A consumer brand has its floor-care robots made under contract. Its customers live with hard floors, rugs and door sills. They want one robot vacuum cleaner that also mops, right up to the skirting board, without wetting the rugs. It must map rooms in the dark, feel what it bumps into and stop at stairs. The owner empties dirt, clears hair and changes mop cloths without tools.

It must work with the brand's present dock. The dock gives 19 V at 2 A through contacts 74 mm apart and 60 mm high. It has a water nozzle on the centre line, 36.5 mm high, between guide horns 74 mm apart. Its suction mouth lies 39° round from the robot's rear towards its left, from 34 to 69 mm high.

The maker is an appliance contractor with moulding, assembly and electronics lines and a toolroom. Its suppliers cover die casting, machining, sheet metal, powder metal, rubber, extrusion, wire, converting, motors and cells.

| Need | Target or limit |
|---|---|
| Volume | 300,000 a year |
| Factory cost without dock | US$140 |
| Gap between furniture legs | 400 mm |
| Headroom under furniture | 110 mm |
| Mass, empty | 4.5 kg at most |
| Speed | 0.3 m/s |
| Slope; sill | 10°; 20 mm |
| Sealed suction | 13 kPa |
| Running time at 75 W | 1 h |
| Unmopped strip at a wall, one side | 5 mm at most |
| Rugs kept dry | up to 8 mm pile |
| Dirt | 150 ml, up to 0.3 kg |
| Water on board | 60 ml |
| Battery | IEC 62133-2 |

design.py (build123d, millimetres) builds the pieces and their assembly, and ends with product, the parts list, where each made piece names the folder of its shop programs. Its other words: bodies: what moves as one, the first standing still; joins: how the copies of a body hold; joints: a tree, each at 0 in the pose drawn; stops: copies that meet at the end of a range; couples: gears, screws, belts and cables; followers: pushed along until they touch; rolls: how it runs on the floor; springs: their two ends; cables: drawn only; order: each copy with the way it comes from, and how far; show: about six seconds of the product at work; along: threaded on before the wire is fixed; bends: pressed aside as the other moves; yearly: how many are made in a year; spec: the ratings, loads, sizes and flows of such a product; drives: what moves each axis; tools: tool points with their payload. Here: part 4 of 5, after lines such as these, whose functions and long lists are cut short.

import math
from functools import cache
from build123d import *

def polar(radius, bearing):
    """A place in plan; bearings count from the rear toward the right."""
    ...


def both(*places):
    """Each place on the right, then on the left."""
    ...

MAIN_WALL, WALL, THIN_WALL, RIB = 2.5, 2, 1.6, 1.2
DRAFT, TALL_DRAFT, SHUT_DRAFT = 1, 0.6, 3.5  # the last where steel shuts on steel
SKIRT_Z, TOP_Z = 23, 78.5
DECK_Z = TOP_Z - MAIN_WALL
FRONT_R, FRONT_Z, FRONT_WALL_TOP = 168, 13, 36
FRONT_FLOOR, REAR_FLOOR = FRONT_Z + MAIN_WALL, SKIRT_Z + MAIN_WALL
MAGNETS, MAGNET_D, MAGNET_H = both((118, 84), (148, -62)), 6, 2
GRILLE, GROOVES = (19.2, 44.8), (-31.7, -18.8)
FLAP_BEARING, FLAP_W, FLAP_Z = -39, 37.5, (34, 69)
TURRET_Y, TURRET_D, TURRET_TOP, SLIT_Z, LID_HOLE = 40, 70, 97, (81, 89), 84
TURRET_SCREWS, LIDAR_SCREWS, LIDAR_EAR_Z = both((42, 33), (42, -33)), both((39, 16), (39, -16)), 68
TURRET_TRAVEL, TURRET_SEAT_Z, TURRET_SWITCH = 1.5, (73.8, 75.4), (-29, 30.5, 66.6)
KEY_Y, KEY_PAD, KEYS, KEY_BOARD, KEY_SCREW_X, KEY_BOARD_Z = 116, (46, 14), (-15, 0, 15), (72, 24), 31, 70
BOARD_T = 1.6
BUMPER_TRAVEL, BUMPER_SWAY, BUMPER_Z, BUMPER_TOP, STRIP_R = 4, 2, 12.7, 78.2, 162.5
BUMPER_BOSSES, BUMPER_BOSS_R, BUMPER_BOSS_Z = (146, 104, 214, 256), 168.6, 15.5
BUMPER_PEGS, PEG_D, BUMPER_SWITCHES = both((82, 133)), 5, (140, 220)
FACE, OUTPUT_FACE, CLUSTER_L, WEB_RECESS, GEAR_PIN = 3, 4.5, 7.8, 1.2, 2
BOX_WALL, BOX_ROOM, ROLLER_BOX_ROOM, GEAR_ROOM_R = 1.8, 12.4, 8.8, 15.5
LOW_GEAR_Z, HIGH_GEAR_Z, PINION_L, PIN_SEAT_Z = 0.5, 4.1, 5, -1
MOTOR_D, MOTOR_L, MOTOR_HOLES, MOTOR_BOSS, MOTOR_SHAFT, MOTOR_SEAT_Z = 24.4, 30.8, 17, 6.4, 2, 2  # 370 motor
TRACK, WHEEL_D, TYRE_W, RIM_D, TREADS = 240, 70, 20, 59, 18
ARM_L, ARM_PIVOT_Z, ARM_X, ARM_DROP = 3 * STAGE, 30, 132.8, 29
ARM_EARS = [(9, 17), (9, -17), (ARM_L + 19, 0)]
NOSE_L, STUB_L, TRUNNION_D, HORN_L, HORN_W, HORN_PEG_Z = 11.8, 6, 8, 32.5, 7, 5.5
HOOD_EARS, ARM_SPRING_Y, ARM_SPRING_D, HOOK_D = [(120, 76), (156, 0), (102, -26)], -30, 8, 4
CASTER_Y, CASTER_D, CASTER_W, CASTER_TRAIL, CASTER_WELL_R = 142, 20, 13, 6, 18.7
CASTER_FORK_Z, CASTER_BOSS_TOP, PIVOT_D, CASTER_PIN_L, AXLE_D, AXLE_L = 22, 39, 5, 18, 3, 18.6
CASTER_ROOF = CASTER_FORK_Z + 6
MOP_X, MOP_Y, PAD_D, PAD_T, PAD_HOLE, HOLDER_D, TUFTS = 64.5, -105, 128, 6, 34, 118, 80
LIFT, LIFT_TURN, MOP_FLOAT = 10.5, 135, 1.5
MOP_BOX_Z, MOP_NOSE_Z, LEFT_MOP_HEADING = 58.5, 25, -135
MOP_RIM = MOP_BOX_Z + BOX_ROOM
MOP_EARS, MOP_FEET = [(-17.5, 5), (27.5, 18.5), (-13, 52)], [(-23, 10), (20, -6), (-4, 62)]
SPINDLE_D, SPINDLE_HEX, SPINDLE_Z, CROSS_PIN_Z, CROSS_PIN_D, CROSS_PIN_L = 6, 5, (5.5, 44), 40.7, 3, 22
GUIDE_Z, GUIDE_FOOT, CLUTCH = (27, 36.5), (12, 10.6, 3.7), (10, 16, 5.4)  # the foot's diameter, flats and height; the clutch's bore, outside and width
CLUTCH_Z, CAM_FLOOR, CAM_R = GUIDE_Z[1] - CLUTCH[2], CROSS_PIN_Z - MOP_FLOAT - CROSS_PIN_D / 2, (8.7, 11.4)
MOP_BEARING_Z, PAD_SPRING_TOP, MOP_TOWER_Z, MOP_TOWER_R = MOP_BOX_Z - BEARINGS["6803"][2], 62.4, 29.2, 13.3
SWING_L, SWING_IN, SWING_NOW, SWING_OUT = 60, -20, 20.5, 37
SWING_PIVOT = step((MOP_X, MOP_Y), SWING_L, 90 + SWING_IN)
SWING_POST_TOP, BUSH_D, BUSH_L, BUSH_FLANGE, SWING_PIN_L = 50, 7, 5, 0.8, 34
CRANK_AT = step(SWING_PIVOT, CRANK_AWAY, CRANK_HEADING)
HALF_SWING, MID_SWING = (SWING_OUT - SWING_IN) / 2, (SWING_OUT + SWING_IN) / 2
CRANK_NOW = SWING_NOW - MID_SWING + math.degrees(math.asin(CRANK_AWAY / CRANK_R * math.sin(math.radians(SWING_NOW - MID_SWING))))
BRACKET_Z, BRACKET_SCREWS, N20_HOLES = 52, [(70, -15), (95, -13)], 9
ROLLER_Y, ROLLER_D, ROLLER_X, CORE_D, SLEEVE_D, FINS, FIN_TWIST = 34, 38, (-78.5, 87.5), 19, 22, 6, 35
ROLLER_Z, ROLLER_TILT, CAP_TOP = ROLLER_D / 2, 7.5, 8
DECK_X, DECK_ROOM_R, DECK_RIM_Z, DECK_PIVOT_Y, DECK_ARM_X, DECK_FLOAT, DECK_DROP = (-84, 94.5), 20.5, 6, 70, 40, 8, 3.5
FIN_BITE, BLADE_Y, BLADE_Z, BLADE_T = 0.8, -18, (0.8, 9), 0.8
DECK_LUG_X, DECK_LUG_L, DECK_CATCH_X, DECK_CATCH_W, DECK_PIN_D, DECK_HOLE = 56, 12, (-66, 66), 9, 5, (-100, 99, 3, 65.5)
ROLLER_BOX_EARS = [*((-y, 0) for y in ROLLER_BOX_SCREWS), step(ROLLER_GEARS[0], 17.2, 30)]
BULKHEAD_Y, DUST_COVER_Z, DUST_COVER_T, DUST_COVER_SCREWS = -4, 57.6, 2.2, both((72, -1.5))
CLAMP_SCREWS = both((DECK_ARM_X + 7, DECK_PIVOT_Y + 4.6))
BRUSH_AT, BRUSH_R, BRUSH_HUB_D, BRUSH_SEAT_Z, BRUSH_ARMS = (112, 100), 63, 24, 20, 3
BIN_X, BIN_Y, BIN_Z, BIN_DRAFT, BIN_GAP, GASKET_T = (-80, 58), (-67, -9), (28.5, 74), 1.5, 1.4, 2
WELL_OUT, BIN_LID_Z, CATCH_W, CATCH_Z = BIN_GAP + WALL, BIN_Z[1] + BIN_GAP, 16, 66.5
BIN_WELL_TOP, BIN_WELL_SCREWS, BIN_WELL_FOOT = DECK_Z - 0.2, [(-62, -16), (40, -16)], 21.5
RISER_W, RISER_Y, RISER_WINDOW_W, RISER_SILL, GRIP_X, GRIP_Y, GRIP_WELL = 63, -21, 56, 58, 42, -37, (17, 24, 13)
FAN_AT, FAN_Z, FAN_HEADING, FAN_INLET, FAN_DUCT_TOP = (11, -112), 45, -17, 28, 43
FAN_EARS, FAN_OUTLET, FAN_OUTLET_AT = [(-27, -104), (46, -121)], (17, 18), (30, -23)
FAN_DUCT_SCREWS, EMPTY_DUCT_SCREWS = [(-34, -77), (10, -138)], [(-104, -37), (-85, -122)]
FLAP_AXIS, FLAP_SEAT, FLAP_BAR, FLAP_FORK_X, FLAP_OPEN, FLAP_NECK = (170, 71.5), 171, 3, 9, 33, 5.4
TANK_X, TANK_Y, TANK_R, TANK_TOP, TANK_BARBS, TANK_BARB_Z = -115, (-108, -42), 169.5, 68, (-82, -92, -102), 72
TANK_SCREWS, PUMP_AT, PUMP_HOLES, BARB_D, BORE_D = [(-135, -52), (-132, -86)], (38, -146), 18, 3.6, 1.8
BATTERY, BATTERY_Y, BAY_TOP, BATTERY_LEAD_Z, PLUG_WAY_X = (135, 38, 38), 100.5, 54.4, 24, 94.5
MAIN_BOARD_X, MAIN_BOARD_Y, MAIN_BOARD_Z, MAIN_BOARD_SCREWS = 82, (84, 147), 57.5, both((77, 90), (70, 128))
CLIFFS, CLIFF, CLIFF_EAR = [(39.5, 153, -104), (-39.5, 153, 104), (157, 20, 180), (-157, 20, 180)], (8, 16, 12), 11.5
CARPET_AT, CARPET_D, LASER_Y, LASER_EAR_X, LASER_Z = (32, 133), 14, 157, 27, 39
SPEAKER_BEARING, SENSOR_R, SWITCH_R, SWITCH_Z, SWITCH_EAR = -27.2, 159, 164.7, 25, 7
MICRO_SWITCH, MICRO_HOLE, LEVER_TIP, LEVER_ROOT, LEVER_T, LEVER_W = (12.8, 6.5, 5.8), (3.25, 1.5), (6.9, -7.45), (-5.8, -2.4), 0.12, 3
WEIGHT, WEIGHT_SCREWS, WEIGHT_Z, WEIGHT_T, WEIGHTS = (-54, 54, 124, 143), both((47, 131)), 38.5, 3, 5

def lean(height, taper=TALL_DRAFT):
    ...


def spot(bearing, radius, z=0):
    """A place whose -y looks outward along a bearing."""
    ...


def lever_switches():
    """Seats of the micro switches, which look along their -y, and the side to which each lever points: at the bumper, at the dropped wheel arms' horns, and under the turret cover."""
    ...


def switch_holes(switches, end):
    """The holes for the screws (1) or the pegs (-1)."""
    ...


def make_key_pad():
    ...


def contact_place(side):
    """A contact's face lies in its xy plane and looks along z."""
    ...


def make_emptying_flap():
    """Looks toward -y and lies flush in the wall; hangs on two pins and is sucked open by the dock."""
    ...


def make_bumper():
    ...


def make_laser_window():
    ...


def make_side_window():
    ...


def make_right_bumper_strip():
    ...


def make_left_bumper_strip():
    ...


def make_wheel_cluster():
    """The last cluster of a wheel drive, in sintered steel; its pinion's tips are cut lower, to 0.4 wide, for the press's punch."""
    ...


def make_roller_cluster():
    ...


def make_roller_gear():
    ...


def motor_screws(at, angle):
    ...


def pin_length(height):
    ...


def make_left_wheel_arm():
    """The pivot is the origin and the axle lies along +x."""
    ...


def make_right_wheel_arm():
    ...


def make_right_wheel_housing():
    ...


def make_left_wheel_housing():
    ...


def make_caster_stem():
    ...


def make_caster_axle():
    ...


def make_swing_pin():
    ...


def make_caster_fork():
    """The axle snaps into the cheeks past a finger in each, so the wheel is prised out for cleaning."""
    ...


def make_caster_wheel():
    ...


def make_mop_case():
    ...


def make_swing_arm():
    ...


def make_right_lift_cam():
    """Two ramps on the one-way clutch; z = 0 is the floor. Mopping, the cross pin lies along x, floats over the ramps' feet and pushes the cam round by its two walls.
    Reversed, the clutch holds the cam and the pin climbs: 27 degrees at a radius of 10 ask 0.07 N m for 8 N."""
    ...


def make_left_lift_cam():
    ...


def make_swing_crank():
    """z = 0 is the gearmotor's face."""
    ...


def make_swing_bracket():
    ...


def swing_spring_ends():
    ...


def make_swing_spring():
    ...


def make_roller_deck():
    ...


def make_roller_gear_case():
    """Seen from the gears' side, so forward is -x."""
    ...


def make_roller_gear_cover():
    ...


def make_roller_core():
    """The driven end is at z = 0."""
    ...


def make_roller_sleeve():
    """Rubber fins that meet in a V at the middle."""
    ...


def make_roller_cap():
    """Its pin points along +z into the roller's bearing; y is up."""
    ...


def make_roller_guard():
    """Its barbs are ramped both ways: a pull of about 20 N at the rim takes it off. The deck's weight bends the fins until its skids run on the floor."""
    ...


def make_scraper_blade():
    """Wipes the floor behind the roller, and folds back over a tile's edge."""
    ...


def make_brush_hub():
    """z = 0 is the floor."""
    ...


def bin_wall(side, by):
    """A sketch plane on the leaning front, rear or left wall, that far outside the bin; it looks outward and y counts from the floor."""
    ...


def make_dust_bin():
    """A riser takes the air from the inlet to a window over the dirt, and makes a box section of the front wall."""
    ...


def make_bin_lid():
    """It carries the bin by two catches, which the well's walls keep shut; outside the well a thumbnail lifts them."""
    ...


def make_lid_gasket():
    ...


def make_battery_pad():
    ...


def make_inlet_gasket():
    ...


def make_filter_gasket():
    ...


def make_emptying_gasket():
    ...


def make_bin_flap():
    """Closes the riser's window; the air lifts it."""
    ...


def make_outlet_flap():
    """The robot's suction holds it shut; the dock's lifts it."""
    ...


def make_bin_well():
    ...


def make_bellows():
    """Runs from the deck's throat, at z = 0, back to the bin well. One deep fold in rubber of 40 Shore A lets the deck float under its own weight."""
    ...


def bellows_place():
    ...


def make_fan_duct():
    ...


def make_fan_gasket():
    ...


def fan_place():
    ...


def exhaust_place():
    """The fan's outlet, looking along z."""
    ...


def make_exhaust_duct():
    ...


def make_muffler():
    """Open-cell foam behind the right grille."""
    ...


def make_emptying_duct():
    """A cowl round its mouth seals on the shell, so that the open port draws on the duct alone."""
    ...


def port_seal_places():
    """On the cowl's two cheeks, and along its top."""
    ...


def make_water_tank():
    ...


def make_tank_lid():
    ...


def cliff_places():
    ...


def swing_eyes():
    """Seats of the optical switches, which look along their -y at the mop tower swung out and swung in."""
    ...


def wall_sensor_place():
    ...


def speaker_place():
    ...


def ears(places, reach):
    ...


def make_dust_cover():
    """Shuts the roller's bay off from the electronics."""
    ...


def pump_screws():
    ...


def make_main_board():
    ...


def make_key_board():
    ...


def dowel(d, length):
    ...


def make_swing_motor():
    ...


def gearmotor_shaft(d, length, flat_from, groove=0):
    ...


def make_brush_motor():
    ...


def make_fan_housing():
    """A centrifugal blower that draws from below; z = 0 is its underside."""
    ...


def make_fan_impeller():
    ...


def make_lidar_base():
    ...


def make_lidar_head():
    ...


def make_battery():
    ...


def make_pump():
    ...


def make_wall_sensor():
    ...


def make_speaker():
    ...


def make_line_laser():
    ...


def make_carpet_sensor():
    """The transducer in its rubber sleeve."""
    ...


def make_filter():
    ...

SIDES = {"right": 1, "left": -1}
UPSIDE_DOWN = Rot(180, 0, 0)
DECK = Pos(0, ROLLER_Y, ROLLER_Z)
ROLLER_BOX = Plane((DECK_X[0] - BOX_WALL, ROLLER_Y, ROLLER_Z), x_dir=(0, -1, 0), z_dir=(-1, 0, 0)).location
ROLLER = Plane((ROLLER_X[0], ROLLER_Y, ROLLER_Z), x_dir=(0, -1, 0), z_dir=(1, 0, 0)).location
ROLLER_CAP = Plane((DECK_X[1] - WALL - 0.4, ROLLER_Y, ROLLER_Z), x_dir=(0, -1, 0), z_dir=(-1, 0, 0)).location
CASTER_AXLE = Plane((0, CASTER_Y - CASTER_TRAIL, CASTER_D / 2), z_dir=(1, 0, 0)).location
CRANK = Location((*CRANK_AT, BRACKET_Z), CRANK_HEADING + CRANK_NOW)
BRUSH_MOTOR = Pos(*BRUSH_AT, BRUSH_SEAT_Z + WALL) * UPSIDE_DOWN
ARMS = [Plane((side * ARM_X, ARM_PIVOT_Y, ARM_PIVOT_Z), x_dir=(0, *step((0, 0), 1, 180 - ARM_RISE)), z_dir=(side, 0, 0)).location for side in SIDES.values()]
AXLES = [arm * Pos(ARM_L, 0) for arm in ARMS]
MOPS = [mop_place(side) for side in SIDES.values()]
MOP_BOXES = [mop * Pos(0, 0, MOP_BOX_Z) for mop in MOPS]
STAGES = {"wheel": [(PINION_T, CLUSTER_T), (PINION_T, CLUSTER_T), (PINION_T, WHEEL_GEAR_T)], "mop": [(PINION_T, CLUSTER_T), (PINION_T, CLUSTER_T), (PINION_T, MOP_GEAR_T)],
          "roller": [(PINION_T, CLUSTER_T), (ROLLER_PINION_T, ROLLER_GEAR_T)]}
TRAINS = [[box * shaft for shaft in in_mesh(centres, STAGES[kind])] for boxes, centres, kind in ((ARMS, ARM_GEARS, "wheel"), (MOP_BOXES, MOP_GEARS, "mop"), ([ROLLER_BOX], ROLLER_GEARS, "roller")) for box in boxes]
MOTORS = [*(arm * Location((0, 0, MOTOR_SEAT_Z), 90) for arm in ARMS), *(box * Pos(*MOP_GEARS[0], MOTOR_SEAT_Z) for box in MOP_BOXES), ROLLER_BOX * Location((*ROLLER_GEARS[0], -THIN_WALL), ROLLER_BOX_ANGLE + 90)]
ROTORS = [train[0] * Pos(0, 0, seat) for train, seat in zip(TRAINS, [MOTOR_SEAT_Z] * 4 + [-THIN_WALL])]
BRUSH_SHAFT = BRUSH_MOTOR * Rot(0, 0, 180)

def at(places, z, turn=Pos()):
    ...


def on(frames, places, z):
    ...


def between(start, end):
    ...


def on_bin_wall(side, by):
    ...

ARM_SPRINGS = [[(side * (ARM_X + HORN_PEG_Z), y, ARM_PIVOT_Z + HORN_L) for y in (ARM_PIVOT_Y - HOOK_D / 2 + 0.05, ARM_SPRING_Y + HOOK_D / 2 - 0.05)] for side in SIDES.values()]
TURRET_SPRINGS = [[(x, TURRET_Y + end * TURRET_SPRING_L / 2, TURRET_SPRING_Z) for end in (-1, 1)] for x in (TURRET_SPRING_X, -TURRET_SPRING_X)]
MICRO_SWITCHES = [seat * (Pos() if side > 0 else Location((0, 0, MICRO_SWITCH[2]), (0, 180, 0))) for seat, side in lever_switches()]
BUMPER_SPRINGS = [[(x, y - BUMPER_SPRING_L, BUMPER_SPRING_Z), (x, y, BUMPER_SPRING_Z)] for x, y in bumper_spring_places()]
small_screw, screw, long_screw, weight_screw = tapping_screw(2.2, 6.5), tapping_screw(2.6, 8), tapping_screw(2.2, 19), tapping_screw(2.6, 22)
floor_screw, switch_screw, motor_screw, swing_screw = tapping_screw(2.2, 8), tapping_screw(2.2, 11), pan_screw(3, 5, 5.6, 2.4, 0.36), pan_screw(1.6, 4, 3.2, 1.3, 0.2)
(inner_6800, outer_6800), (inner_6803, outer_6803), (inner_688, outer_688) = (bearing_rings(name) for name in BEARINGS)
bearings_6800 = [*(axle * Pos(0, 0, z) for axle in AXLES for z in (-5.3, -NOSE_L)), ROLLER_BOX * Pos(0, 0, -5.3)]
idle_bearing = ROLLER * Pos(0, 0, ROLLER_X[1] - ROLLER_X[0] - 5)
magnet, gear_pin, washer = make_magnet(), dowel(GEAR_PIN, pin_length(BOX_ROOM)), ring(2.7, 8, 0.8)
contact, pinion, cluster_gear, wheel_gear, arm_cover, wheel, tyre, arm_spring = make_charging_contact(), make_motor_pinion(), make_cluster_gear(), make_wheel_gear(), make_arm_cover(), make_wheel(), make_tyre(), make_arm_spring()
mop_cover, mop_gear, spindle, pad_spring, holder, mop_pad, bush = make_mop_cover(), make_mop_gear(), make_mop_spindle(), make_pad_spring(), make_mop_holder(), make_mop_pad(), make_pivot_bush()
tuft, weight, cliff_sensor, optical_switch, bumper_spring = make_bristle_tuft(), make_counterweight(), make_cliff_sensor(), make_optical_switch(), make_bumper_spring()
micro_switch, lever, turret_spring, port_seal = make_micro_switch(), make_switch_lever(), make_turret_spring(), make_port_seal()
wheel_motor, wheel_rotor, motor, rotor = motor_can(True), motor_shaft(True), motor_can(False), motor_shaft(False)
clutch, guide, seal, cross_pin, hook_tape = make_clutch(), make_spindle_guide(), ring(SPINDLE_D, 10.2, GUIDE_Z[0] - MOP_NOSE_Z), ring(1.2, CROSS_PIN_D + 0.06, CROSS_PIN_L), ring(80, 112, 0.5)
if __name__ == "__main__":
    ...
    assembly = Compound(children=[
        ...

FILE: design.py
        Location((0, TURRET_Y, 0)) * make_lidar_base(),  # Lidar base-1
        Location((0, TURRET_Y, 0)) * make_lidar_head(),  # Lidar head-1
        *[p * small_screw for p in on([Pos(0, TURRET_Y)], LIDAR_SCREWS, LIDAR_EAR_Z + WALL)],  # Lidar screw
        Location((0, KEY_Y, 0)) * make_key_pad(),  # Key pad-1
        Location((0, KEY_Y, KEY_BOARD_Z)) * make_key_board(),  # Key board-1
        *[p * small_screw for p in at(both((KEY_SCREW_X, KEY_Y)), KEY_BOARD_Z, UPSIDE_DOWN)],  # Key screw
        Location() * make_bumper(),  # Bumper-1
        Location() * make_laser_window(),  # Laser window-1
        Location() * make_side_window(),  # Side window-1
        Location() * make_right_bumper_strip(),  # Right bumper strip-1
        Location() * make_left_bumper_strip(),  # Left bumper strip-1
        *[p * small_screw for p in at([polar(BUMPER_BOSS_R, b) for b in BUMPER_BOSSES], BUMPER_BOSS_Z - THIN_WALL, UPSIDE_DOWN)],  # Strip screw
        *[between(*ends) * bumper_spring for ends in BUMPER_SPRINGS],  # Bumper spring
        *[p * wheel_motor for p in MOTORS[:2]],  # Wheel motor
        *[p * wheel_rotor for p in ROTORS[:2]],  # Wheel motor rotor
        *[p * motor for p in MOTORS[2:4]],  # Mop motor
        *[p * rotor for p in ROTORS[2:4]],  # Mop motor rotor
        MOTORS[4] * motor,  # Roller motor-1
        ROTORS[4] * rotor,  # Roller motor rotor-1
        *[p * motor_screw for p in on(MOTORS, motor_screws((0, 0), 0), WALL)],  # Motor screw
        *[train[0] * Pos(0, 0, room - 0.4 - PINION_L) * pinion for train, room in zip(TRAINS, [BOX_ROOM] * 4 + [ROLLER_BOX_ROOM])],  # Motor pinion
        *[train[k] * Pos(0, 0, z) * cluster_gear for train, last in zip(TRAINS, (1, 1, 2, 2)) for k, z in ((1, HIGH_GEAR_Z), (2, LOW_GEAR_Z))[:last]],  # Cluster gear
        *[train[2] * Pos(0, 0, LOW_GEAR_Z) * make_wheel_cluster() for train in TRAINS[:2]],  # Wheel cluster
        *[train[k] * Pos(0, 0, PIN_SEAT_Z) * gear_pin for train in TRAINS[:4] for k in (1, 2)],  # Gear pin
        *[p * inner_6800 for p in bearings_6800],  # Hub bearing inner
        *[p * outer_6800 for p in bearings_6800],  # Hub bearing outer
        ARMS[0] * make_right_wheel_arm(),  # Right wheel arm-1
        ARMS[1] * make_left_wheel_arm(),  # Left wheel arm-1
        *[arm * arm_cover for arm in ARMS],  # Arm cover
        *[p * small_screw for p in on(ARMS, ARM_EARS, BOX_ROOM + BOX_WALL)],  # Arm screw
        *[axle * wheel_gear for axle in AXLES],  # Wheel gear
        *[axle * Pos(0, 0, TRACK / 2 - ARM_X) * wheel for axle in AXLES],  # Wheel
        *[axle * Pos(0, 0, TRACK / 2 - ARM_X) * tyre for axle in AXLES],  # Tyre
        *[axle * Pos(0, 0, -NOSE_L - STUB_L - WALL) * UPSIDE_DOWN * screw for axle in AXLES],  # Wheel screw
        Location() * make_right_wheel_housing(),  # Right wheel housing-1
        Location() * make_left_wheel_housing(),  # Left wheel housing-1
        *[p * screw for p in at(both(*HOOD_EARS), ARM_PIVOT_Z + WALL)],  # Housing screw
        *[between(*ends) * arm_spring for ends in ARM_SPRINGS],  # Arm spring
        Location((0, CASTER_Y, 0)) * make_caster_fork(),  # Caster fork-1
        Location((0, CASTER_Y, CASTER_BOSS_TOP + BUSH_FLANGE + 0.2)) * make_caster_stem(),  # Caster stem-1
        CASTER_AXLE * Pos(0, 0, AXLE_L / 2) * make_caster_axle(),  # Caster axle-1
        CASTER_AXLE * make_caster_wheel(),  # Caster wheel-1
        MOP_BOXES[0] * make_swing_arm(),  # Swing arm-1
        MOP_BOXES[1] * make_mop_case(),  # Mop case-1
        *[p * screw for p in on(MOPS[1:], MOP_FEET, MOP_RIM)],  # Mop case screw
        *[box * mop_cover for box in MOP_BOXES],  # Mop cover
        *[p * small_screw for p in on(MOP_BOXES, MOP_EARS, BOX_ROOM + BOX_WALL)],  # Mop cover screw
        *[box * mop_gear for box in MOP_BOXES],  # Mop gear
        MOPS[0] * make_right_lift_cam(),  # Right lift cam-1
        MOPS[1] * make_left_lift_cam(),  # Left lift cam-1
        *[mop * Pos(0, 0, MOP_BEARING_Z) * inner_6803 for mop in MOPS],  # Cam bearing inner
        *[mop * Pos(0, 0, MOP_BEARING_Z) * outer_6803 for mop in MOPS],  # Cam bearing outer
        *[mop * Pos(0, 0, CLUTCH_Z) * clutch for mop in MOPS],  # One-way clutch
        *[mop * Pos(0, 0, GUIDE_Z[0]) * guide for mop in MOPS],  # Spindle guide
        *[mop * Pos(0, 0, MOP_NOSE_Z) * seal for mop in MOPS],  # Spindle seal
        *[mop * Pos(0, 0, SPINDLE_Z[0]) * spindle for mop in MOPS],  # Mop spindle
        *[mop * Location((CROSS_PIN_L / 2, 0, CROSS_PIN_Z), (0, -90, 0)) * cross_pin for mop in MOPS],  # Cross pin
        *[mop * Pos(0, 0, SPINDLE_Z[1]) * pad_spring for mop in MOPS],  # Pad spring
        *[mop * holder for mop in MOPS],  # Mop holder
        *[mop * Pos(0, 0, SPINDLE_Z[0] - MAGNET_H) * magnet for mop in MOPS],  # Mop magnet
        *[mop * Pos(0, 0, PAD_T - 0.5) * hook_tape for mop in MOPS],  # Hook tape
        *[mop * mop_pad for mop in MOPS],  # Mop pad
        *[Pos(*place, z) * turn * bush for place, top, low in ((SWING_PIVOT, MOP_RIM, SWING_POST_TOP + BUSH_FLANGE), ((0, CASTER_Y), CASTER_BOSS_TOP, CASTER_ROOF)) for z, turn in ((top, Pos()), (low, UPSIDE_DOWN))],  # Pivot bush
        Location((*SWING_PIVOT, MOP_RIM + BUSH_FLANGE + 0.2)) * make_swing_pin(),  # Swing pin-1
        between(*swing_spring_ends()) * make_swing_spring(),  # Swing spring-1
        Location((0, 0, BRACKET_Z)) * make_swing_bracket(),  # Swing bracket-1
        *[p * screw for p in at(BRACKET_SCREWS, BRACKET_Z + WALL)],  # Bracket screw
        Location((*CRANK_AT, BRACKET_Z)) * make_swing_motor(),  # Swing motor-1
        CRANK * gearmotor_shaft(3, 10, 1.95),  # Swing motor shaft-1
        *[p * swing_screw for p in on([Pos(*CRANK_AT)], both((N20_HOLES / 2, 0)), BRACKET_Z + WALL)],  # Swing motor screw
        CRANK * make_swing_crank(),  # Swing crank-1
        DECK * make_roller_deck(),  # Roller deck-1
        *[p * washer for p in at(CLAMP_SCREWS, ROLLER_Z + DECK_PIN_D / 2 + 0.2)],  # Deck washer
        *[p * small_screw for p in at(CLAMP_SCREWS, ROLLER_Z + DECK_PIN_D / 2 + 1)],  # Deck screw
        ROLLER_BOX * make_roller_gear_case(),  # Roller gear case-1
        ROLLER_BOX * make_roller_gear_cover(),  # Roller gear cover-1
        *[p * long_screw for p in on([ROLLER_BOX], ROLLER_BOX_EARS[:2], ROLLER_BOX_ROOM + BOX_WALL)],  # Roller case screw
        ROLLER_BOX * Pos(*ROLLER_BOX_EARS[2], ROLLER_BOX_ROOM + BOX_WALL) * small_screw,  # Roller cover screw-1
        TRAINS[4][1] * Pos(0, 0, LOW_GEAR_Z) * make_roller_cluster(),  # Roller cluster-1
        TRAINS[4][1] * Pos(0, 0, PIN_SEAT_Z) * dowel(GEAR_PIN, pin_length(ROLLER_BOX_ROOM)),  # Roller gear pin-1
        ROLLER_BOX * make_roller_gear(),  # Roller gear-1
        ROLLER * make_roller_core(),  # Roller core-1
        ROLLER * make_roller_sleeve(),  # Roller sleeve-1
        idle_bearing * inner_688,  # Idle bearing inner-1
        idle_bearing * outer_688,  # Idle bearing outer-1
        ROLLER_CAP * make_roller_cap(),  # Roller cap-1
        DECK * make_roller_guard(),  # Roller guard-1
        Location((0, ROLLER_Y + BLADE_Y + BLADE_T, 0), (90, 0, 0)) * make_scraper_blade(),  # Scraper blade-1
        bellows_place() * make_bellows(),  # Bellows-1
        BRUSH_MOTOR * make_brush_motor(),  # Brush motor-1
        BRUSH_SHAFT * gearmotor_shaft(4, 14, 4, 5.9),  # Brush motor shaft-1
        *[p * motor_screw for p in at(motor_screws(BRUSH_AT, 0), BRUSH_SEAT_Z, UPSIDE_DOWN)],  # Brush motor screw
        Location(BRUSH_AT) * make_brush_hub(),  # Brush hub-1
        *[Location(BRUSH_AT, k * 360 / BRUSH_ARMS) * tuft for k in range(BRUSH_ARMS)],  # Bristle tuft
        Location() * make_dust_cover(),  # Dust cover-1
        *[p * screw for p in at(DUST_COVER_SCREWS, DUST_COVER_Z + DUST_COVER_T)],  # Dust cover screw
        Location() * make_bin_well(),  # Bin well-1
        *[p * screw for p in at(BIN_WELL_SCREWS, BIN_WELL_FOOT + WALL)],  # Well screw
        on_bin_wall("front", BIN_GAP - GASKET_T) * make_inlet_gasket(),  # Inlet gasket-1
        *[on_bin_wall("rear", by) * make_filter_gasket() for by in (BIN_GAP - GASKET_T, -WALL - BIN_GAP)],  # Filter gasket
        on_bin_wall("left", BIN_GAP - GASKET_T) * make_emptying_gasket(),  # Emptying gasket-1
        Location() * make_dust_bin(),  # Dust bin-1
        Location() * make_bin_lid(),  # Bin lid-1
        Location((0, 0, BIN_LID_Z - GASKET_T)) * make_lid_gasket(),  # Lid gasket-1
        Location((0, RISER_Y - THIN_WALL - lean(BIN_Z[1]), 0), (90 - TALL_DRAFT, 0, 0)) * make_bin_flap(),  # Bin flap-1
        on_bin_wall("left", -0.8) * make_outlet_flap(),  # Outlet flap-1
        on_bin_wall("rear", -WALL - BIN_GAP) * Rot(0, 180, 0) * make_filter(),  # Filter-1
        Location() * make_fan_duct(),  # Fan duct-1
        Location((*FAN_AT, FAN_DUCT_TOP)) * make_fan_gasket(),  # Fan gasket-1
        fan_place() * make_fan_housing(),  # Fan housing-1
        fan_place() * make_fan_impeller(),  # Fan impeller-1
        *[p * screw for p in at(FAN_EARS, FAN_Z + 12)],  # Fan screw
        exhaust_place() * make_exhaust_duct(),  # Exhaust duct-1
        Location((0, 0, 0), sum(GRILLE) / 2) * make_muffler(),  # Muffler-1
        Location() * make_emptying_duct(),  # Emptying duct-1
        *[p * port_seal for p in port_seal_places()],  # Port seal
        Location((0, 0, 0), FLAP_BEARING) * make_emptying_flap(),  # Emptying flap-1
        Location() * make_water_tank(),  # Water tank-1
        Location((0, 0, TANK_TOP)) * make_tank_lid(),  # Tank lid-1
        Location((*PUMP_AT, REAR_FLOOR)) * make_pump(),  # Pump-1
        *[p * floor_screw for p in at([*FAN_DUCT_SCREWS, *EMPTY_DUCT_SCREWS, *TANK_SCREWS, *pump_screws()], SKIRT_Z, UPSIDE_DOWN)],  # Floor screw
        Location((0, BATTERY_Y, FRONT_Z)) * make_battery(),  # Battery-1
        Location((0, BATTERY_Y, BAY_TOP - WALL - GASKET_T)) * make_battery_pad(),  # Battery pad-1
        Location((0, 0, MAIN_BOARD_Z)) * make_main_board(),  # Main board-1
        *[p * screw for p in at(MAIN_BOARD_SCREWS, MAIN_BOARD_Z + BOARD_T)],  # Board screw
        *[Pos(0, 0, WEIGHT_Z + k * WEIGHT_T) * weight for k in range(WEIGHTS)],  # Counterweight
        *[p * weight_screw for p in at(WEIGHT_SCREWS, WEIGHT_Z + WEIGHTS * WEIGHT_T)],  # Weight screw
        Location((0, LASER_Y, LASER_Z)) * make_line_laser(),  # Line laser-1
        *[p * screw for p in at(both((LASER_EAR_X, LASER_Y)), LASER_Z + WALL)],  # Laser screw
        Location((*CARPET_AT, FRONT_FLOOR)) * make_carpet_sensor(),  # Carpet sensor-1
        *[p * cliff_sensor for p in cliff_places()],  # Cliff sensor
        *[p * optical_switch for p in swing_eyes()],  # Optical switch
        *[p * micro_switch for p in MICRO_SWITCHES],  # Micro switch
        *[p * lever for p in MICRO_SWITCHES],  # Switch lever
        *[p * Pos(0, 0, MICRO_SWITCH[2]) * switch_screw for p in switch_holes(lever_switches(), 1)],  # Switch screw
        wall_sensor_place() * make_wall_sensor(),  # Wall sensor-1
        speaker_place() * make_speaker(),  # Speaker-1
        *[p * Pos(0, 0, THIN_WALL) * small_screw for p in (*ears(swing_eyes(), SWITCH_EAR), *at(ears(cliff_places(), CLIFF_EAR), FRONT_FLOOR + 7), *ears([wall_sensor_place()], 9), *ears([speaker_place()], 8))],  # Sensor screw
    ])


# The product

WHITE, GREY, BLACK, NATURAL, SMOKE = "#f2f1ee plastic", "#3a3b3d plastic", "black plastic", "#e9e4d4 plastic", "#111113 plastic"
UP, DOWN, AHEAD, BEHIND = [0, 0, 1], [0, 0, -1], [0, 1, 0], [0, -1, 0]
POM, NYLON, FILLED = "acetal (POM)", "PA6", "PA6-GF30"
SWITCH = "lever micro switch 12.8 x 6.5 x 5.8, normally closed, opens at 2 of its lever's 4 mm"


def made(material, finish, *names, **words):
    return {name: {"folder": name.lower().replace(" ", "_"), "material": material, "finish": finish, **words} for name in names}


def bought(what, *names, **words):
    return {name: {"bought": what, **words} for name in names}


def unit(what, finish, threads=(), **parts):
    """A bought unit: its parts by name and grams; the first has the tapped holes."""
    pieces = {name.replace("_", " "): {"bought": what, "finish": finish, "grams": grams} for name, grams in parts.items()}
    if threads:
        next(iter(pieces.values()))["threads"] = list(threads)
    return pieces


def tapped(d, pitch, apart, depth):
    return [{"male": False, "d": d, "pitch": pitch, "from": [x, 0, 0], "to": [x, 0, -depth]} for x in (apart / 2, -apart / 2)]


def copies(name, first, last=None):
    """The first so many copies, or those from first to last."""
    return [f"{name}-{k}" for k in (range(first, last + 1) if last else range(1, first + 1))]


def point(place, x=0, y=0, z=0):
    return [round(v, 3) for v in (place * Pos(x, y, z)).position]


def way(place, x=0, y=0, z=1):
    return [round(v, 5) for v in (place * Pos(x, y, z)).position - place.position]


def put(names, toward=UP, travel=90, **words):
    return {"put": [names] if isinstance(names, str) else list(names), "from": toward, "travel": travel, **words}


def first(name):
    return {"put": [name]}


def group(name, *steps):
    return {"group": name, "steps": list(steps)}


def hinge(name, on_body, place, moves=None, **words):
    return {"name": name, "type": "hinge", "on": on_body, "moves": moves or name, "at": point(place), "axis": way(place), **words}


pieces = {
    **made("ABS", WHITE, "Upper body", "Lid", "Rear panel", "Bumper", "Right bumper strip", "Left bumper strip", "Emptying flap"),
    **made("PC", WHITE, "Turret cover"),
    **made("ABS", GREY, "Chassis", "Bottom cover", "Right wheel housing", "Left wheel housing", "Wheel", "Mop holder", "Roller deck", "Roller guard", "Swing bracket", "Fan duct", "Emptying duct", "Dust cover"),
    **made("ABS", "light grey plastic", "Bin well", "Bin lid"),
    **made("ABS", "clear", "Dust bin"),
    **made("PC", SMOKE, "Rear window", "Laser window", "Side window"),
    **made("PP", NATURAL, "Water tank", "Tank lid"),
    **made(FILLED, BLACK, "Right wheel arm", "Left wheel arm", "Arm cover", "Roller gear case", "Roller gear cover", "Roller core", "Caster fork", "Wheel gear", "Mop gear"),
    **made(FILLED, "light grey plastic", "Swing arm", "Mop case", "Mop cover"),
    **made(POM, NATURAL, "Cluster gear", "Roller cluster", "Right lift cam", "Left lift cam", "Pivot bush", "Swing crank", "Roller cap"),
    **made(POM, BLACK, "Caster wheel"),
    **made(NYLON, BLACK, "Motor pinion", "Roller gear", "Brush hub"),
    **made("TPE", "black rubber", "Tyre", "Exhaust duct"),
    **made("TPE", "#55585c rubber", "Roller sleeve"),
    **made("rubber EPDM", "black rubber", "Bellows"),
    **made("rubber EPDM", "black rubber", "Bin flap", "Outlet flap", "Scraper blade", flexible=True),
    **made("silicone", WHITE, "Key pad"),
    **made("foam", "black foam", "Inlet gasket", "Filter gasket", "Emptying gasket", "Lid gasket", "Fan gasket", "Battery pad", "Muffler", "Port seal"),
    **made("fabric", "#9b9c9e fabric", "Mop pad"),
    **made("brass C260", "nickel", "Charging contact"),
    **made("aluminium 5052-H32", "aluminium", "Turret disc"),
    **made("steel DC01", "zinc steel", "Counterweight"),
    **made("cold-heading steel C10C", "nickel", "Caster stem", "Caster axle", "Swing pin"),
    **made("stainless steel 420", "stainless steel", "Mop spindle"),
    **made("sintered steel", "steel", "Spindle guide", "Wheel cluster"),
    **made("stainless steel 304", "stainless steel", "Pad spring", "Swing spring", "Arm spring", "Bumper spring", "Turret spring"),
    **made("FR4", "green", "Main board", "Key board", "Dock board"),
    **bought("TAPPING 2.6x8", "Body screw", "Cover screw", "Wheel screw", "Housing screw", "Mop case screw", "Bracket screw", "Well screw", "Fan screw", "Board screw", "Laser screw", "Dust cover screw"),
    **bought("TAPPING 2.2x6.5", "Panel screw", "Turret screw", "Lidar screw", "Key screw", "Strip screw", "Arm screw", "Mop cover screw", "Deck screw", "Roller cover screw", "Sensor screw"),
    **bought("TAPPING 2.2x8", "Floor screw"), **bought("TAPPING 2.2x11", "Switch screw"), **bought("TAPPING 2.2x19", "Roller case screw"), **bought("TAPPING 2.6x22", "Weight screw"),
    # The metric screws come with a thread-locking patch
    **bought("ISO7045 M3x5", "Motor screw", "Brush motor screw"), **bought("ISO7045 M1.6x4", "Swing motor screw"),
    **bought("ISO2338 2x16", "Gear pin"), **bought("ISO2338 2x12", "Roller gear pin"),
    **bought("coiled spring pin ISO 8750, 3 x 22", "Cross pin", finish="steel", material="spring steel", grams=0.9),
    **bought("BEARING 6800", "Hub bearing inner", "Hub bearing outer"), **bought("BEARING 6803", "Cam bearing inner", "Cam bearing outer"), **bought("BEARING 688", "Idle bearing inner", "Idle bearing outer"),
    **bought("MAGNET 6x2", "Lid magnet", "Mop magnet"),
    **bought("large washer DIN 9021, 2.7 x 8 x 0.8", "Deck washer", "Turret washer", finish="zinc steel", material="steel DC01", grams=0.4),
    **bought("one-way roller clutch with fluted outside, 10 x 16 x 5.4", "One-way clutch", finish="steel", grams=4),
    **bought("shaft lip seal G 6 x 10 x 2", "Spindle seal", finish="black rubber", material="rubber NBR", grams=0.2),
    **bought("self-adhesive hook tape ring for hook-and-loop pads", "Hook tape", finish="black fabric", material="fabric", grams=1.5),
    **bought("nylon bristle tuft 49 mm", "Bristle tuft", finish="grey plastic", material="PA6", grams=0.4),
    **unit("DC motor 370, 12 V 3 W, 5300 rpm, with flatted shaft and Hall encoder", "steel", tapped(3, 0.5, MOTOR_HOLES, 3.5), Wheel_motor=60, Wheel_motor_rotor=2),
    **unit("DC motor 370, 12 V 5 W, 9600 rpm, with flatted shaft", "steel", tapped(3, 0.5, MOTOR_HOLES, 3.5), Mop_motor=55, Mop_motor_rotor=0.8),
    **unit("DC motor 370, 12 V 8 W, 9600 rpm, with flatted shaft", "steel", tapped(3, 0.5, MOTOR_HOLES, 3.5), Roller_motor=60, Roller_motor_rotor=0.8),
    **unit("N20 gear motor 298:1, 12 V 1 W, 35 rpm", "steel", tapped(1.6, 0.35, N20_HOLES, 3), Swing_motor=9, Swing_motor_shaft=1),
    **unit("spur gear motor 25GA-310 34:1, 12 V 2 W, 180 rpm, with grooved shaft", "steel", tapped(3, 0.5, MOTOR_HOLES, 4.5), Brush_motor=70, Brush_motor_shaft=2),
    **unit("suction fan with brushless motor, 14.4 V 55 W, 13 kPa, with driver and speed signal", BLACK, Fan_housing=135, Fan_impeller=35),
    **unit("360 degree lidar with brushless spin motor, 5 V 1.5 W", SMOKE, Lidar_base=80, Lidar_head=55),
    **unit("peristaltic water pump with two outlets, 5 V 1 W", NATURAL, Pump=24),
    **unit("lithium-ion battery pack 4S2P 18650, 14.4 V 6700 mAh, with protection board and thermistor", "#2b5fae plastic", Battery=440),
    **unit("pleated fine-particle filter 80 x 40 x 9", "white paper", Filter=14),
    **unit("line laser obstacle sensor with LED, 5 V 0.6 W", BLACK, Line_laser=18),
    **bought("ultrasonic carpet sensor in rubber sleeve, 3.3 V", "Carpet sensor", finish="black rubber", material="rubber EPDM", grams=5),
    **unit("infrared cliff sensor 3.3 V", BLACK, Cliff_sensor=3),
    **unit("reflective optical switch 3.3 V", BLACK, Optical_switch=1),
    **bought(SWITCH, "Micro switch", finish=BLACK, grams=0.6), **bought(SWITCH, "Switch lever", finish="stainless steel", material="stainless spring steel 301", grams=0.04, flexible=True),
    **unit("duckbill check valve cartridge 7 x 8 with barb for 3 mm tube, opens at 0.03 bar", NATURAL, Check_valve=0.5),
    **unit("infrared wall sensor 3.3 V", BLACK, Wall_sensor=4),
    **unit("boxed speaker 8 ohm 1 W", BLACK, Speaker=8),
}

STRIPS = ["Right bumper strip-1", "Left bumper strip-1"]
bodies = {
    "frame": ["Chassis-1"],
    "lid": ["Lid-1", *copies("Lid magnet", 4)],
    "bin": ["Dust bin-1", "Bin lid-1", "Lid gasket-1", "Bin flap-1", "Outlet flap-1", "Filter-1", "Filter gasket-2"],
    "bumper": ["Bumper-1", "Laser window-1", "Side window-1", *STRIPS, *copies("Strip screw", 4), *copies("Bumper spring", 2)],
    "turret": ["Turret cover-1", "Turret disc-1"],
    "emptying flap": ["Emptying flap-1"],
    "lidar": ["Lidar head-1"],
    "fan": ["Fan impeller-1"],
    "side brush": ["Brush motor shaft-1", "Brush hub-1", *copies("Bristle tuft", BRUSH_ARMS)],
    "caster swivel": ["Caster fork-1", "Caster stem-1", "Caster axle-1"],
    "caster wheel": ["Caster wheel-1"],
    "swing crank": ["Swing motor shaft-1", "Swing crank-1"],
    "roller deck": ["Roller deck-1", "Roller gear case-1", "Roller gear cover-1", *copies("Roller case screw", 2), "Roller cover screw-1", "Roller gear pin-1", "Roller motor-1", *copies("Motor screw", 9, 10),
                    "Hub bearing outer-5", "Roller cap-1", "Idle bearing inner-1", "Roller guard-1", "Scraper blade-1"],
    "roller": ["Roller gear-1", "Hub bearing inner-5", "Roller core-1", "Roller sleeve-1", "Idle bearing outer-1"],
    "roller gear": ["Roller cluster-1"],
    "roller rotor": ["Roller motor rotor-1", "Motor pinion-5"],
}
joins = [
    *([f"Lid magnet-{k}", "Lid-1" if k <= 4 else "Upper body-1", "glue"] for k in range(1, 9)),
    ["Rear window-1", "Rear panel-1", "glue"], ["Laser window-1", "Bumper-1", "glue"], ["Side window-1", "Bumper-1", "glue"], ["Turret disc-1", "Turret cover-1", "glue"],
    *([name, "Rear window-1", "glue"] for name in copies("Charging contact", 2)),
    *([name, "Bin well-1", "glue"] for name in ("Inlet gasket-1", "Filter gasket-1", "Emptying gasket-1", "Bellows-1")),
    ["Bin lid-1", "Dust bin-1", "snap"], ["Lid gasket-1", "Bin lid-1", "glue"], ["Filter gasket-2", "Filter-1", "glue"], ["Battery pad-1", "Chassis-1", "glue"],
    ["Bin flap-1", "Bin lid-1", "glue"], ["Outlet flap-1", "Dust bin-1", "glue"], ["Scraper blade-1", "Roller guard-1", "glue"],  # along their top edges only; air or floor bends them
    *([duct, name, "glue"] for duct in ("Fan duct-1", "Emptying duct-1") for name in ("Chassis-1", "Bin well-1")),  # a bead of sealant, run round them once they are screwed down
    ["Fan gasket-1", "Fan duct-1", "glue"], ["Exhaust duct-1", "Fan housing-1", "glue"], ["Muffler-1", "Upper body-1", "glue"],
    *([name, "Emptying duct-1", "glue"] for name in copies("Port seal", 3)), *([name, "Bumper-1", "press"] for name in copies("Bumper spring", 2)),
    ["Tank lid-1", "Water tank-1", "weld"], ["Check valve-1", "Rear panel-1", "glue"], ["Carpet sensor-1", "Chassis-1", "press"],
    ["Caster stem-1", "Caster fork-1", "press"], ["Caster axle-1", "Caster fork-1", "snap"], *([name, "Chassis-1", "press"] for name in copies("Pivot bush", 3, 4)),
    *([name, "Brush hub-1", "glue"] for name in copies("Bristle tuft", BRUSH_ARMS)), ["Brush hub-1", "Brush motor shaft-1", "snap"],
    ["Swing crank-1", "Swing motor shaft-1", "press"], ["Swing pin-1", "Chassis-1", "press"], *([name, "Swing arm-1", "press"] for name in copies("Pivot bush", 2)),
    ["Roller gear pin-1", "Roller gear case-1", "press"], ["Hub bearing outer-5", "Roller gear case-1", "press"], ["Hub bearing inner-5", "Roller gear-1", "press"], ["Motor pinion-5", "Roller motor rotor-1", "press"],
    ["Roller sleeve-1", "Roller core-1", "overmould"], ["Idle bearing outer-1", "Roller core-1", "press"], ["Idle bearing inner-1", "Roller cap-1", "press"], ["Roller guard-1", "Roller deck-1", "snap"],
]

CRANK_END = 90 + HALF_SWING
joints = [
    {"name": "lid", "type": "slide", "on": "frame", "moves": "lid", "at": [0, 0, TOP_Z], "axis": UP, "range": [0, 60], "loose": True},
    {"name": "bin", "type": "slide", "on": "frame", "moves": "bin", "at": [sum(BIN_X) / 2, sum(BIN_Y) / 2, BIN_Z[0]], "axis": UP, "range": [0, 55], "loose": True, "after": {"lid": 60}},
    {"name": "bumper", "type": "slide", "on": "frame", "moves": "bumper", "at": [0, BUMPER_PEGS[0][1], FRONT_FLOOR], "axis": BEHIND, "range": [0, BUMPER_TRAVEL]},
    {"name": "turret", "type": "slide", "on": "frame", "moves": "turret", "at": [0, TURRET_Y, TURRET_SEAT_Z[0]], "axis": BEHIND, "range": [0, TURRET_TRAVEL]},
    hinge("emptying flap", "frame", spot(FLAP_BEARING, *FLAP_AXIS) * Rot(0, -90, 0), range=[0, FLAP_OPEN], holds_by="load"),
    hinge("lidar", "frame", Pos(0, TURRET_Y, DECK_Z)),
    hinge("fan", "frame", fan_place() * Pos(0, 0, 23)),
    hinge("side brush", "frame", Pos(*BRUSH_AT, BRUSH_SEAT_Z + WALL)),
    hinge("caster swivel", "frame", Pos(0, CASTER_Y, CASTER_BOSS_TOP - 3)),
    hinge("caster wheel", "caster swivel", CASTER_AXLE),
    hinge("swing crank", "frame", CRANK, range=[round(-CRANK_END - CRANK_NOW, 1), round(CRANK_END - CRANK_NOW, 1)]),
    hinge("mop swing", "frame", Pos(*SWING_PIVOT, MOP_BOX_Z), range=[SWING_IN - SWING_NOW, SWING_OUT - SWING_NOW]),
    hinge("roller deck", "frame", Location((0, DECK_PIVOT_Y, ROLLER_Z), (0, -90, 0)), range=[-DECK_DROP, DECK_FLOAT], holds_by="load", lifted=True),  # it rides on the floor, and sinks only in a dip
    *(hinge(name, "roller deck", shaft) for name, shaft in zip(("roller rotor", "roller gear", "roller"), TRAINS[4])),
]
stops = [
    *({"joint": "bumper", "at": end, "between": [STRIPS[0], "Chassis-1"]} for end in (0, BUMPER_TRAVEL)),
    *({"joint": "turret", "at": end, "between": ["Turret cover-1", "Upper body-1"]} for end in (0, TURRET_TRAVEL)),
    {"joint": "roller deck", "at": -DECK_DROP, "between": ["Roller deck-1", "Chassis-1"]}, {"joint": "roller deck", "at": DECK_FLOAT, "between": ["Roller deck-1", "Dust cover-1"]},
    {"joint": "emptying flap", "at": 0, "between": ["Emptying flap-1", "Emptying duct-1"]}, {"joint": "emptying flap", "at": FLAP_OPEN, "between": ["Emptying flap-1", "Upper body-1"]},
]
springs = [{"copy": f"{name.capitalize()} spring-{k}", "from": ["frame", list(a)], "to": [name, list(b)]} for name, pair in (("bumper", BUMPER_SPRINGS), ("turret", TURRET_SPRINGS)) for k, (a, b) in enumerate(pair, 1)]
springs.append({"copy": "Swing spring-1", "from": ["mop swing", list(swing_spring_ends()[0])], "to": ["frame", list(swing_spring_ends()[1])]})
drives = [
    {"joint": "lidar", "by": ["Lidar base-1", "Lidar head-1"], "rated": 0.002, "peak": 0.006, "speed": 2160},
    {"joint": "fan", "by": ["Fan housing-1", "Fan impeller-1"], "rated": 0.007, "peak": 0.012, "speed": 336000},
    {"joint": "side brush", "by": ["Brush motor-1", "Brush motor shaft-1"], "rated": 0.04, "peak": 0.15, "speed": 1080},
    {"joint": "swing crank", "by": ["Swing motor-1", "Swing motor shaft-1"], "rated": 0.1, "peak": 0.3, "speed": 190},
    {"joint": "roller", "by": ["Roller motor-1", "Roller motor rotor-1"], "rated": 0.05, "peak": 0.2, "speed": 7200},
]
followers = [{"joint": "mop swing", "between": ["Swing arm-1", "Swing crank-1"], "toward": 1}]
couples, sub_assemblies = [], []


def gear_train(shafts, gears, stages):
    """Couples from the output back to the motor; shafts and gears are listed from the motor on."""
    for k, (pinion_teeth, wheel_teeth) in reversed(list(enumerate(stages))):
        couples.append({"follows": shafts[k], "drive": shafts[k + 1], "ratio": -wheel_teeth / pinion_teeth, "between": [gears[k], gears[k + 1]]})


def bearing(name, k):
    return [f"{name} outer-{k}", f"{name} inner-{k}"]


def motor_steps(motor_name, k, train, place):
    """The motor from behind, then its screws and its pinion."""
    return [put([f"{motor_name}-{k}", f"{motor_name} rotor-{k}"], way(place, z=-1), 50), put(copies("Motor screw", 2 * train - 1, 2 * train), way(place), 25), put(f"Motor pinion-{train}", way(place), 25)]


gear_train(["roller rotor", "roller gear", "roller"], ["Motor pinion-5", "Roller cluster-1", "Roller gear-1"], STAGES["roller"])

for k, (side, sign) in enumerate(SIDES.items(), 1):
    pair, trio, hand = (2 * k - 1, 2 * k), (3 * k - 2, 3 * k), side.capitalize()
    # Wheel module
    arm, housing, carrier, out, back = f"{hand} wheel arm-1", f"{hand} wheel housing-1", f"{side} wheel arm", [sign, 0, 0], [-sign, 0, 0]
    shafts = [f"{side} wheel rotor", f"{side} wheel first gear", f"{side} wheel second gear", f"{side} wheel"]
    gears = [f"Motor pinion-{k}", f"Cluster gear-{k}", f"Wheel cluster-{k}", f"Wheel gear-{k}"]
    bodies |= {carrier: [arm, f"Arm cover-{k}", f"Wheel motor-{k}", *copies("Arm screw", *trio), *copies("Motor screw", *pair), *copies("Gear pin", *pair), *copies("Hub bearing outer", *pair)],
               shafts[0]: [f"Wheel motor rotor-{k}", gears[0]], shafts[1]: [gears[1]], shafts[2]: [gears[2]],
               shafts[3]: [gears[3], f"Wheel-{k}", f"Tyre-{k}", f"Wheel screw-{k}", *copies("Hub bearing inner", *pair)]}
    joins += [*([name, arm, "press"] for name in copies("Gear pin", *pair) + copies("Hub bearing outer", *pair)), *([name, gears[3], "press"] for name in copies("Hub bearing inner", *pair)),
              [gears[0], f"Wheel motor rotor-{k}", "press"], [f"Tyre-{k}", f"Wheel-{k}", "press"]]
    joints.append({**hinge(carrier, "frame", ARMS[k - 1], range=[0, ARM_DROP], lifted=True), "axis": [1, 0, 0]})
    joints += [{**hinge(name, carrier, shaft), "axis": [-1, 0, 0]} for name, shaft in zip(shafts, TRAINS[k - 1])]
    stops += [{"joint": carrier, "at": end, "between": [arm, housing]} for end in (0, ARM_DROP)]
    springs.append({"copy": f"Arm spring-{k}", "from": [carrier, list(ARM_SPRINGS[k - 1][0])], "to": ["frame", list(ARM_SPRINGS[k - 1][1])]})
    gear_train(shafts, gears, STAGES["wheel"])
    drives.append({"joint": shafts[3], "by": [f"Wheel motor-{k}", f"Wheel motor rotor-{k}"], "rated": 0.2, "peak": 0.65, "speed": 490})
    sub_assemblies += [
        group(f"{side} tyred wheel", first(f"Wheel-{k}"), put(f"Tyre-{k}", out, 25)),
        group(carrier, first(arm), put(bearing("Hub bearing", pair[0]), out, 25), put(bearing("Hub bearing", pair[1]), back, 25), put(copies("Gear pin", *pair), out, 25), *motor_steps("Wheel motor", k, k, ARMS[k - 1]),
              *(put(name, out, 35) for name in (*gears[:0:-1], f"Arm cover-{k}")), put(copies("Arm screw", *trio), out, 15), put(f"@{side} tyred wheel", back, 40), put(f"Wheel screw-{k}", back, 15))]
    # Mop drive
    case, carrier, cam, spindle_k = ("Swing arm-1", "mop swing", "Right lift cam-1", "Mop spindle-1") if sign > 0 else ("Mop case-1", "frame", "Left lift cam-1", "Mop spindle-2")
    pair_on = (pair[0] + 4, pair[1] + 4)
    shafts = [f"{side} mop rotor", f"{side} mop first gear", f"{side} mop second gear", f"{side} mop spin"]
    gears = [f"Motor pinion-{k + 2}", *copies("Cluster gear", pair[0] + 2, pair[1] + 2), f"Mop gear-{k}"]
    pressed, disc_k, lift = [*copies("Gear pin", *pair_on), f"Cam bearing outer-{k}", f"Spindle guide-{k}", f"Spindle seal-{k}"], f"{side} mop disc", f"{side} mop lift"
    bodies.setdefault(carrier, []).extend([case, f"Mop cover-{k}", f"Mop motor-{k}", *copies("Mop cover screw", *trio), *copies("Motor screw", *pair_on), *pressed])
    bodies |= {shafts[0]: [f"Mop motor rotor-{k}", gears[0]], shafts[1]: [gears[1]], shafts[2]: [gears[2]], shafts[3]: [gears[3], f"Cam bearing inner-{k}"], f"{side} mop cam": [cam, f"One-way clutch-{k}"],
               disc_k: [f"{name}-{k}" for name in ("Mop spindle", "Cross pin", "Mop holder", "Mop magnet", "Hook tape", "Mop pad")]}
    joins += [*([name, case, "press"] for name in pressed), [gears[0], f"Mop motor rotor-{k}", "press"], [f"Cam bearing inner-{k}", gears[3], "press"], [f"One-way clutch-{k}", cam, "press"], [f"Cross pin-{k}", spindle_k, "press"],
              [f"Mop magnet-{k}", f"Mop holder-{k}", "glue"], [f"Mop magnet-{k}", spindle_k, "magnet"], [f"Hook tape-{k}", f"Mop holder-{k}", "glue"],
              [f"Mop pad-{k}", f"Hook tape-{k}", "glue"]]  # hook and loop, peeled off by hand
    joints += [hinge(name, carrier, shaft) for name, shaft in zip(shafts, TRAINS[k + 1])]
    # The right disc mops clockwise, so that the floor's drag helps the spring to hold it out. Reversed, the gear turns the cross pin up the ramps of the clutch-held cam, whose angle counts from the gear.
    joints += [hinge(f"{side} mop cam", shafts[3], MOPS[k - 1] * Pos(0, 0, CAM_FLOOR), range=sorted((0, -sign * LIFT_TURN)), holds_by=[f"One-way clutch-{k}", f"Spindle guide-{k}"]),
               {"name": lift, "type": "slide", "on": shafts[3], "moves": disc_k, "at": point(MOPS[k - 1], z=CROSS_PIN_Z), "axis": UP, "range": [0, LIFT]}]  # the floor ends it; in a dip the disc sinks 1.5 more
    followers.append({"joint": lift, "between": [f"Cross pin-{k}", cam], "toward": -1})
    stops += [{"joint": f"{side} mop cam", "at": end, "between": [cam, f"Cross pin-{k}"]} for end in (0, -sign * LIFT_TURN)]
    springs.append({"copy": f"Pad spring-{k}", "from": [disc_k, point(MOPS[k - 1], z=SPINDLE_Z[1])], "to": [shafts[3], point(MOPS[k - 1], z=PAD_SPRING_TOP)]})
    gear_train(shafts, gears, STAGES["mop"])
    drives.append({"joint": shafts[3], "by": [f"Mop motor-{k}", f"Mop motor rotor-{k}"], "rated": 0.18, "peak": 0.3, "speed": 1080})
    sub_assemblies += [
        group(f"{side} spindle", first(spindle_k), put(f"Cross pin-{k}", way(MOPS[k - 1], 1, 0, 0), 25)),
        group(f"{side} cam", first(cam), put(f"One-way clutch-{k}", DOWN, 10)),
        group(f"{side} mop drive", first(case), *([put("Pivot bush-1", UP, 10), put("Pivot bush-2", DOWN, 10)] if sign > 0 else []), put(f"Spindle guide-{k}", UP, 50), put(f"Spindle seal-{k}", DOWN, 10),
              put(copies("Gear pin", *pair_on), UP, 25), *motor_steps("Mop motor", k, k + 2, MOPS[k - 1]), put(f"@{side} cam", UP, 50), put(f"@{side} spindle", UP, 70), put(bearing("Cam bearing", k), UP, 25),
              *(put(name, UP, 45) for name in (f"Pad spring-{k}", *gears[:0:-1], f"Mop cover-{k}")), put(copies("Mop cover screw", *trio), UP, 15)),
        group(f"{side} mop", first(f"Mop holder-{k}"), put([f"Mop magnet-{k}", f"Hook tape-{k}"], DOWN, 10), put(f"Mop pad-{k}", DOWN, 10))]
bodies["mop swing"] += copies("Pivot bush", 2)

LEFT, RIGHT = [-1, 0, 0], [1, 0, 0]
switches = lambda first_k, last_k: copies("Micro switch", first_k, last_k) + copies("Switch lever", first_k, last_k)
outward = lambda bearing_angle: [*polar(1, bearing_angle), 0]
order = [
    *sub_assemblies,
    group("rear panel", first("Rear panel-1"), put("Rear window-1", BEHIND, 10), *(put(f"Charging contact-{k}", way(contact_place(sign)), 15) for k, sign in enumerate(SIDES.values(), 1)),
          put("Check valve-1", AHEAD, 15), put("Dock board-1", AHEAD, 20), put(copies("Panel screw", 3, 4), AHEAD, 15)),
    group("swing drive", first("Swing bracket-1"), put(["Swing motor-1", "Swing motor shaft-1"], DOWN, 20), put(copies("Swing motor screw", 2), UP, 10), put("Swing crank-1", UP, 12)),
    group("roller", first("Roller core-1"), {"put": ["Roller sleeve-1"], "in_place": "poured"},  # injected over the core in its mould
          put(bearing("Idle bearing", 1), RIGHT, 10), put("Roller cap-1", RIGHT, 15)),
    group("roller gearbox", first("Roller gear case-1"), put(bearing("Hub bearing", 5), LEFT, 20), put("Roller gear pin-1", LEFT, 20), *motor_steps("Roller motor", 1, 5, ROLLER_BOX),
          *(put(name, LEFT, 30) for name in ("Roller gear-1", "Roller cluster-1", "Roller gear cover-1")), put("Roller cover screw-1", LEFT, 15)),
    group("roller deck", first("Roller deck-1"), put("@roller gearbox", LEFT, 40), put(copies("Roller case screw", 2), LEFT, 25)),
    group("axle", first("Caster wheel-1"), put("Caster axle-1", RIGHT, 30)),
    group("caster", first("Caster fork-1"), put("@axle", DOWN, 25)),
    group("guard", first("Roller guard-1"), put("Scraper blade-1", AHEAD, 10)),
    group("emptying duct", first("Emptying duct-1"), put(copies("Port seal", 2), outward(FLAP_BEARING), 10), put("Port seal-3", UP, 10)),
    group("side brush", first("Brush hub-1"), put(copies("Bristle tuft", BRUSH_ARMS), DOWN, 10)),
    group("bin well", first("Bin well-1"), put("Bellows-1", AHEAD, 10), put("Inlet gasket-1", BEHIND, 10), put("Filter gasket-1", AHEAD, 10), put("Emptying gasket-1", RIGHT, 10)),
    group("filter", first("Filter-1"), put("Filter gasket-2", BEHIND, 10)),
    group("bin lid", first("Bin lid-1"), put("Lid gasket-1", DOWN, 25), put("Bin flap-1", BEHIND, 3)),
    group("bin", first("Dust bin-1"), put("Outlet flap-1", LEFT, 10), put("@filter", way(bin_wall("rear", 0).location, 0, 1, 0), 50), put("@bin lid", UP, 25)),
    group("fan", {"put": ["Fan housing-1", "Fan impeller-1"]}, put("Exhaust duct-1", way(exhaust_place()), 15)),
    group("tank", first("Water tank-1"), put("Tank lid-1", UP, 10)),
    group("upper body", first("Upper body-1"), put(copies("Lid magnet", 5, 8), UP, 10), put("Muffler-1", outward(sum(GRILLE) / 2 + 180), 15), put("Emptying flap-1", outward(FLAP_BEARING + 180), 15),
          put("Key pad-1", DOWN, 15), put("Key board-1", DOWN, 15), put(copies("Key screw", 2), DOWN, 15), put(switches(5, 5), UP, 20), put("Switch screw-5", UP, 25), put(copies("Turret spring", 2), UP, 15)),
    group("turret", first("Turret cover-1"), put("Turret disc-1", UP, 10)),
    group("bumper", first("Bumper-1"), put("Laser window-1", AHEAD, 10), put("Side window-1", RIGHT, 10), put(copies("Bumper spring", 2), BEHIND, 10)),
    group("lid", first("Lid-1"), put(copies("Lid magnet", 4), DOWN, 10)),
    first("Chassis-1"),
    put("@rear panel", BEHIND, 30), put(copies("Panel screw", 2), AHEAD, 12),
    put([*copies("Cliff sensor", 4), *copies("Optical switch", 2), *switches(1, 2), "Wall sensor-1", "Speaker-1", "Carpet sensor-1", "Line laser-1", "Pump-1"]),
    put([*copies("Sensor screw", 8), *copies("Switch screw", 2), *copies("Laser screw", 2)]),
    put("@left mop drive"), put(copies("Mop case screw", 3)),
    put("@swing drive"), put(copies("Bracket screw", 2)), put("@right mop drive"), put("Swing pin-1"), put("Swing spring-1", outward(30), 130),
    put(["Fan duct-1", "@emptying duct", "@tank"]), put(copies("Floor screw", 8), DOWN, 20), put("Fan gasket-1"), put("@fan"), put(copies("Fan screw", 2)),
    put("Pivot bush-3"), put("Pivot bush-4", DOWN, 25), put("@caster", DOWN, 35), put("Caster stem-1"),
    put("@roller deck"), put(copies("Deck washer", 2)), put(copies("Deck screw", 2)),
    put("@bin well"), put(copies("Well screw", 2)),
    put(["@right wheel arm", "@left wheel arm"]), put(["Right wheel housing-1", "Left wheel housing-1"]), put(copies("Housing screw", 6)), put("Dust cover-1"), put(copies("Dust cover screw", 2)),
    put(switches(3, 4)), put(copies("Switch screw", 3, 4)), put(copies("Arm spring", 2)),
    put(["Brush motor-1", "Brush motor shaft-1"]), put(copies("Brush motor screw", 2), DOWN, 25),
    *(put(name) for name in copies("Counterweight", WEIGHTS)), put(copies("Weight screw", 2)),
    put("Main board-1"), put(copies("Board screw", 4)),
    put("@upper body"), put(copies("Body screw", 6)),
    put(["Lidar base-1", "Lidar head-1"], UP, 30), put(copies("Lidar screw", 4), UP, 40), put("@turret", UP, 30), put(copies("Turret washer", 4), UP, 30), put(copies("Turret screw", 4), UP, 30),
    put("@bumper", AHEAD, 200), put(STRIPS, DOWN, 20), put(copies("Strip screw", 4), DOWN, 20),
    put("Battery pad-1", DOWN, 55), put("Battery-1", DOWN, 55), put("Bottom cover-1", DOWN, 20), put(copies("Cover screw", 6), DOWN, 25),
    # What the owner changes: the roller goes onto its stub at a tilt and swings up
    {"put": ["@roller"], "turn": {"at": [ROLLER_X[0] + 1.9, ROLLER_Y, ROLLER_Z], "axis": AHEAD, "angle": ROLLER_TILT}, "path": [point(Rot(0, ROLLER_TILT, 0), 3.9), [0, 0, -50]]},
    put("@guard", DOWN, 30), put("@side brush", DOWN, 20), put(["@right mop", "@left mop"], DOWN, 20), put("@bin", UP, 70), put("@lid", UP, 30),
]


def lead(d, finish, *corners, end="frame"):
    """A cable or tube through its corners, each rounded to over three diameters; its last point lies on the body named."""
    points = [Vector(corner) for corner in corners]
    ways = [(b - a).normalized() for a, b in zip(points, points[1:])]
    through = [(points[0], ways[0])]
    for corner, before, after in zip(points[1:], ways, ways[1:]):
        reach = 3.25 * max(d, 2) * math.tan(math.radians(before.get_angle(after)) / 2)
        through += [(corner - before * reach, before), (corner + after * reach, after)]
    through = [stop for k, stop in enumerate(through) if k == 0 or (stop[0] - through[k - 1][0]).length > 1.5]
    through = through[:-1] if end != "frame" or (points[-1] - through[-1][0]).length < 1.5 else through
    rounded = lambda place, heading: [[round(v, 2) for v in place], [round(v, 3) for v in heading]]
    return {"d": d, "finish": finish, "through": [*(["frame", *rounded(*stop)] for stop in through), [end, *rounded(points[-1], ways[-1])]]}


def twin(*corners, end="frame", fork=(), d=1.1):
    """The red and the black wire side by side. fork: the black one's last corners, where the two part."""
    points = [Vector(corner) for corner in corners]
    ways = [(b - a).normalized() for a, b in zip(points, points[1:])]
    shifts = [Plane((0, 0, 0), z_dir=ways[0]).x_dir * d / 2]
    for before, after in zip(ways, [*ways[1:], ways[-1]]):
        beside = shifts[-1] - before * shifts[-1].dot(before)
        shifts.append(beside - before * beside.dot(after) / (1 + before.dot(after)))
    red, black = ([p + shift * side for p, shift in zip(points, shifts)] for side in (1, -1))
    return [lead(d, "red rubber", *red, end=end), lead(d, SLEEVE, *black[:len(black) - len(fork)], *fork, end=end)]
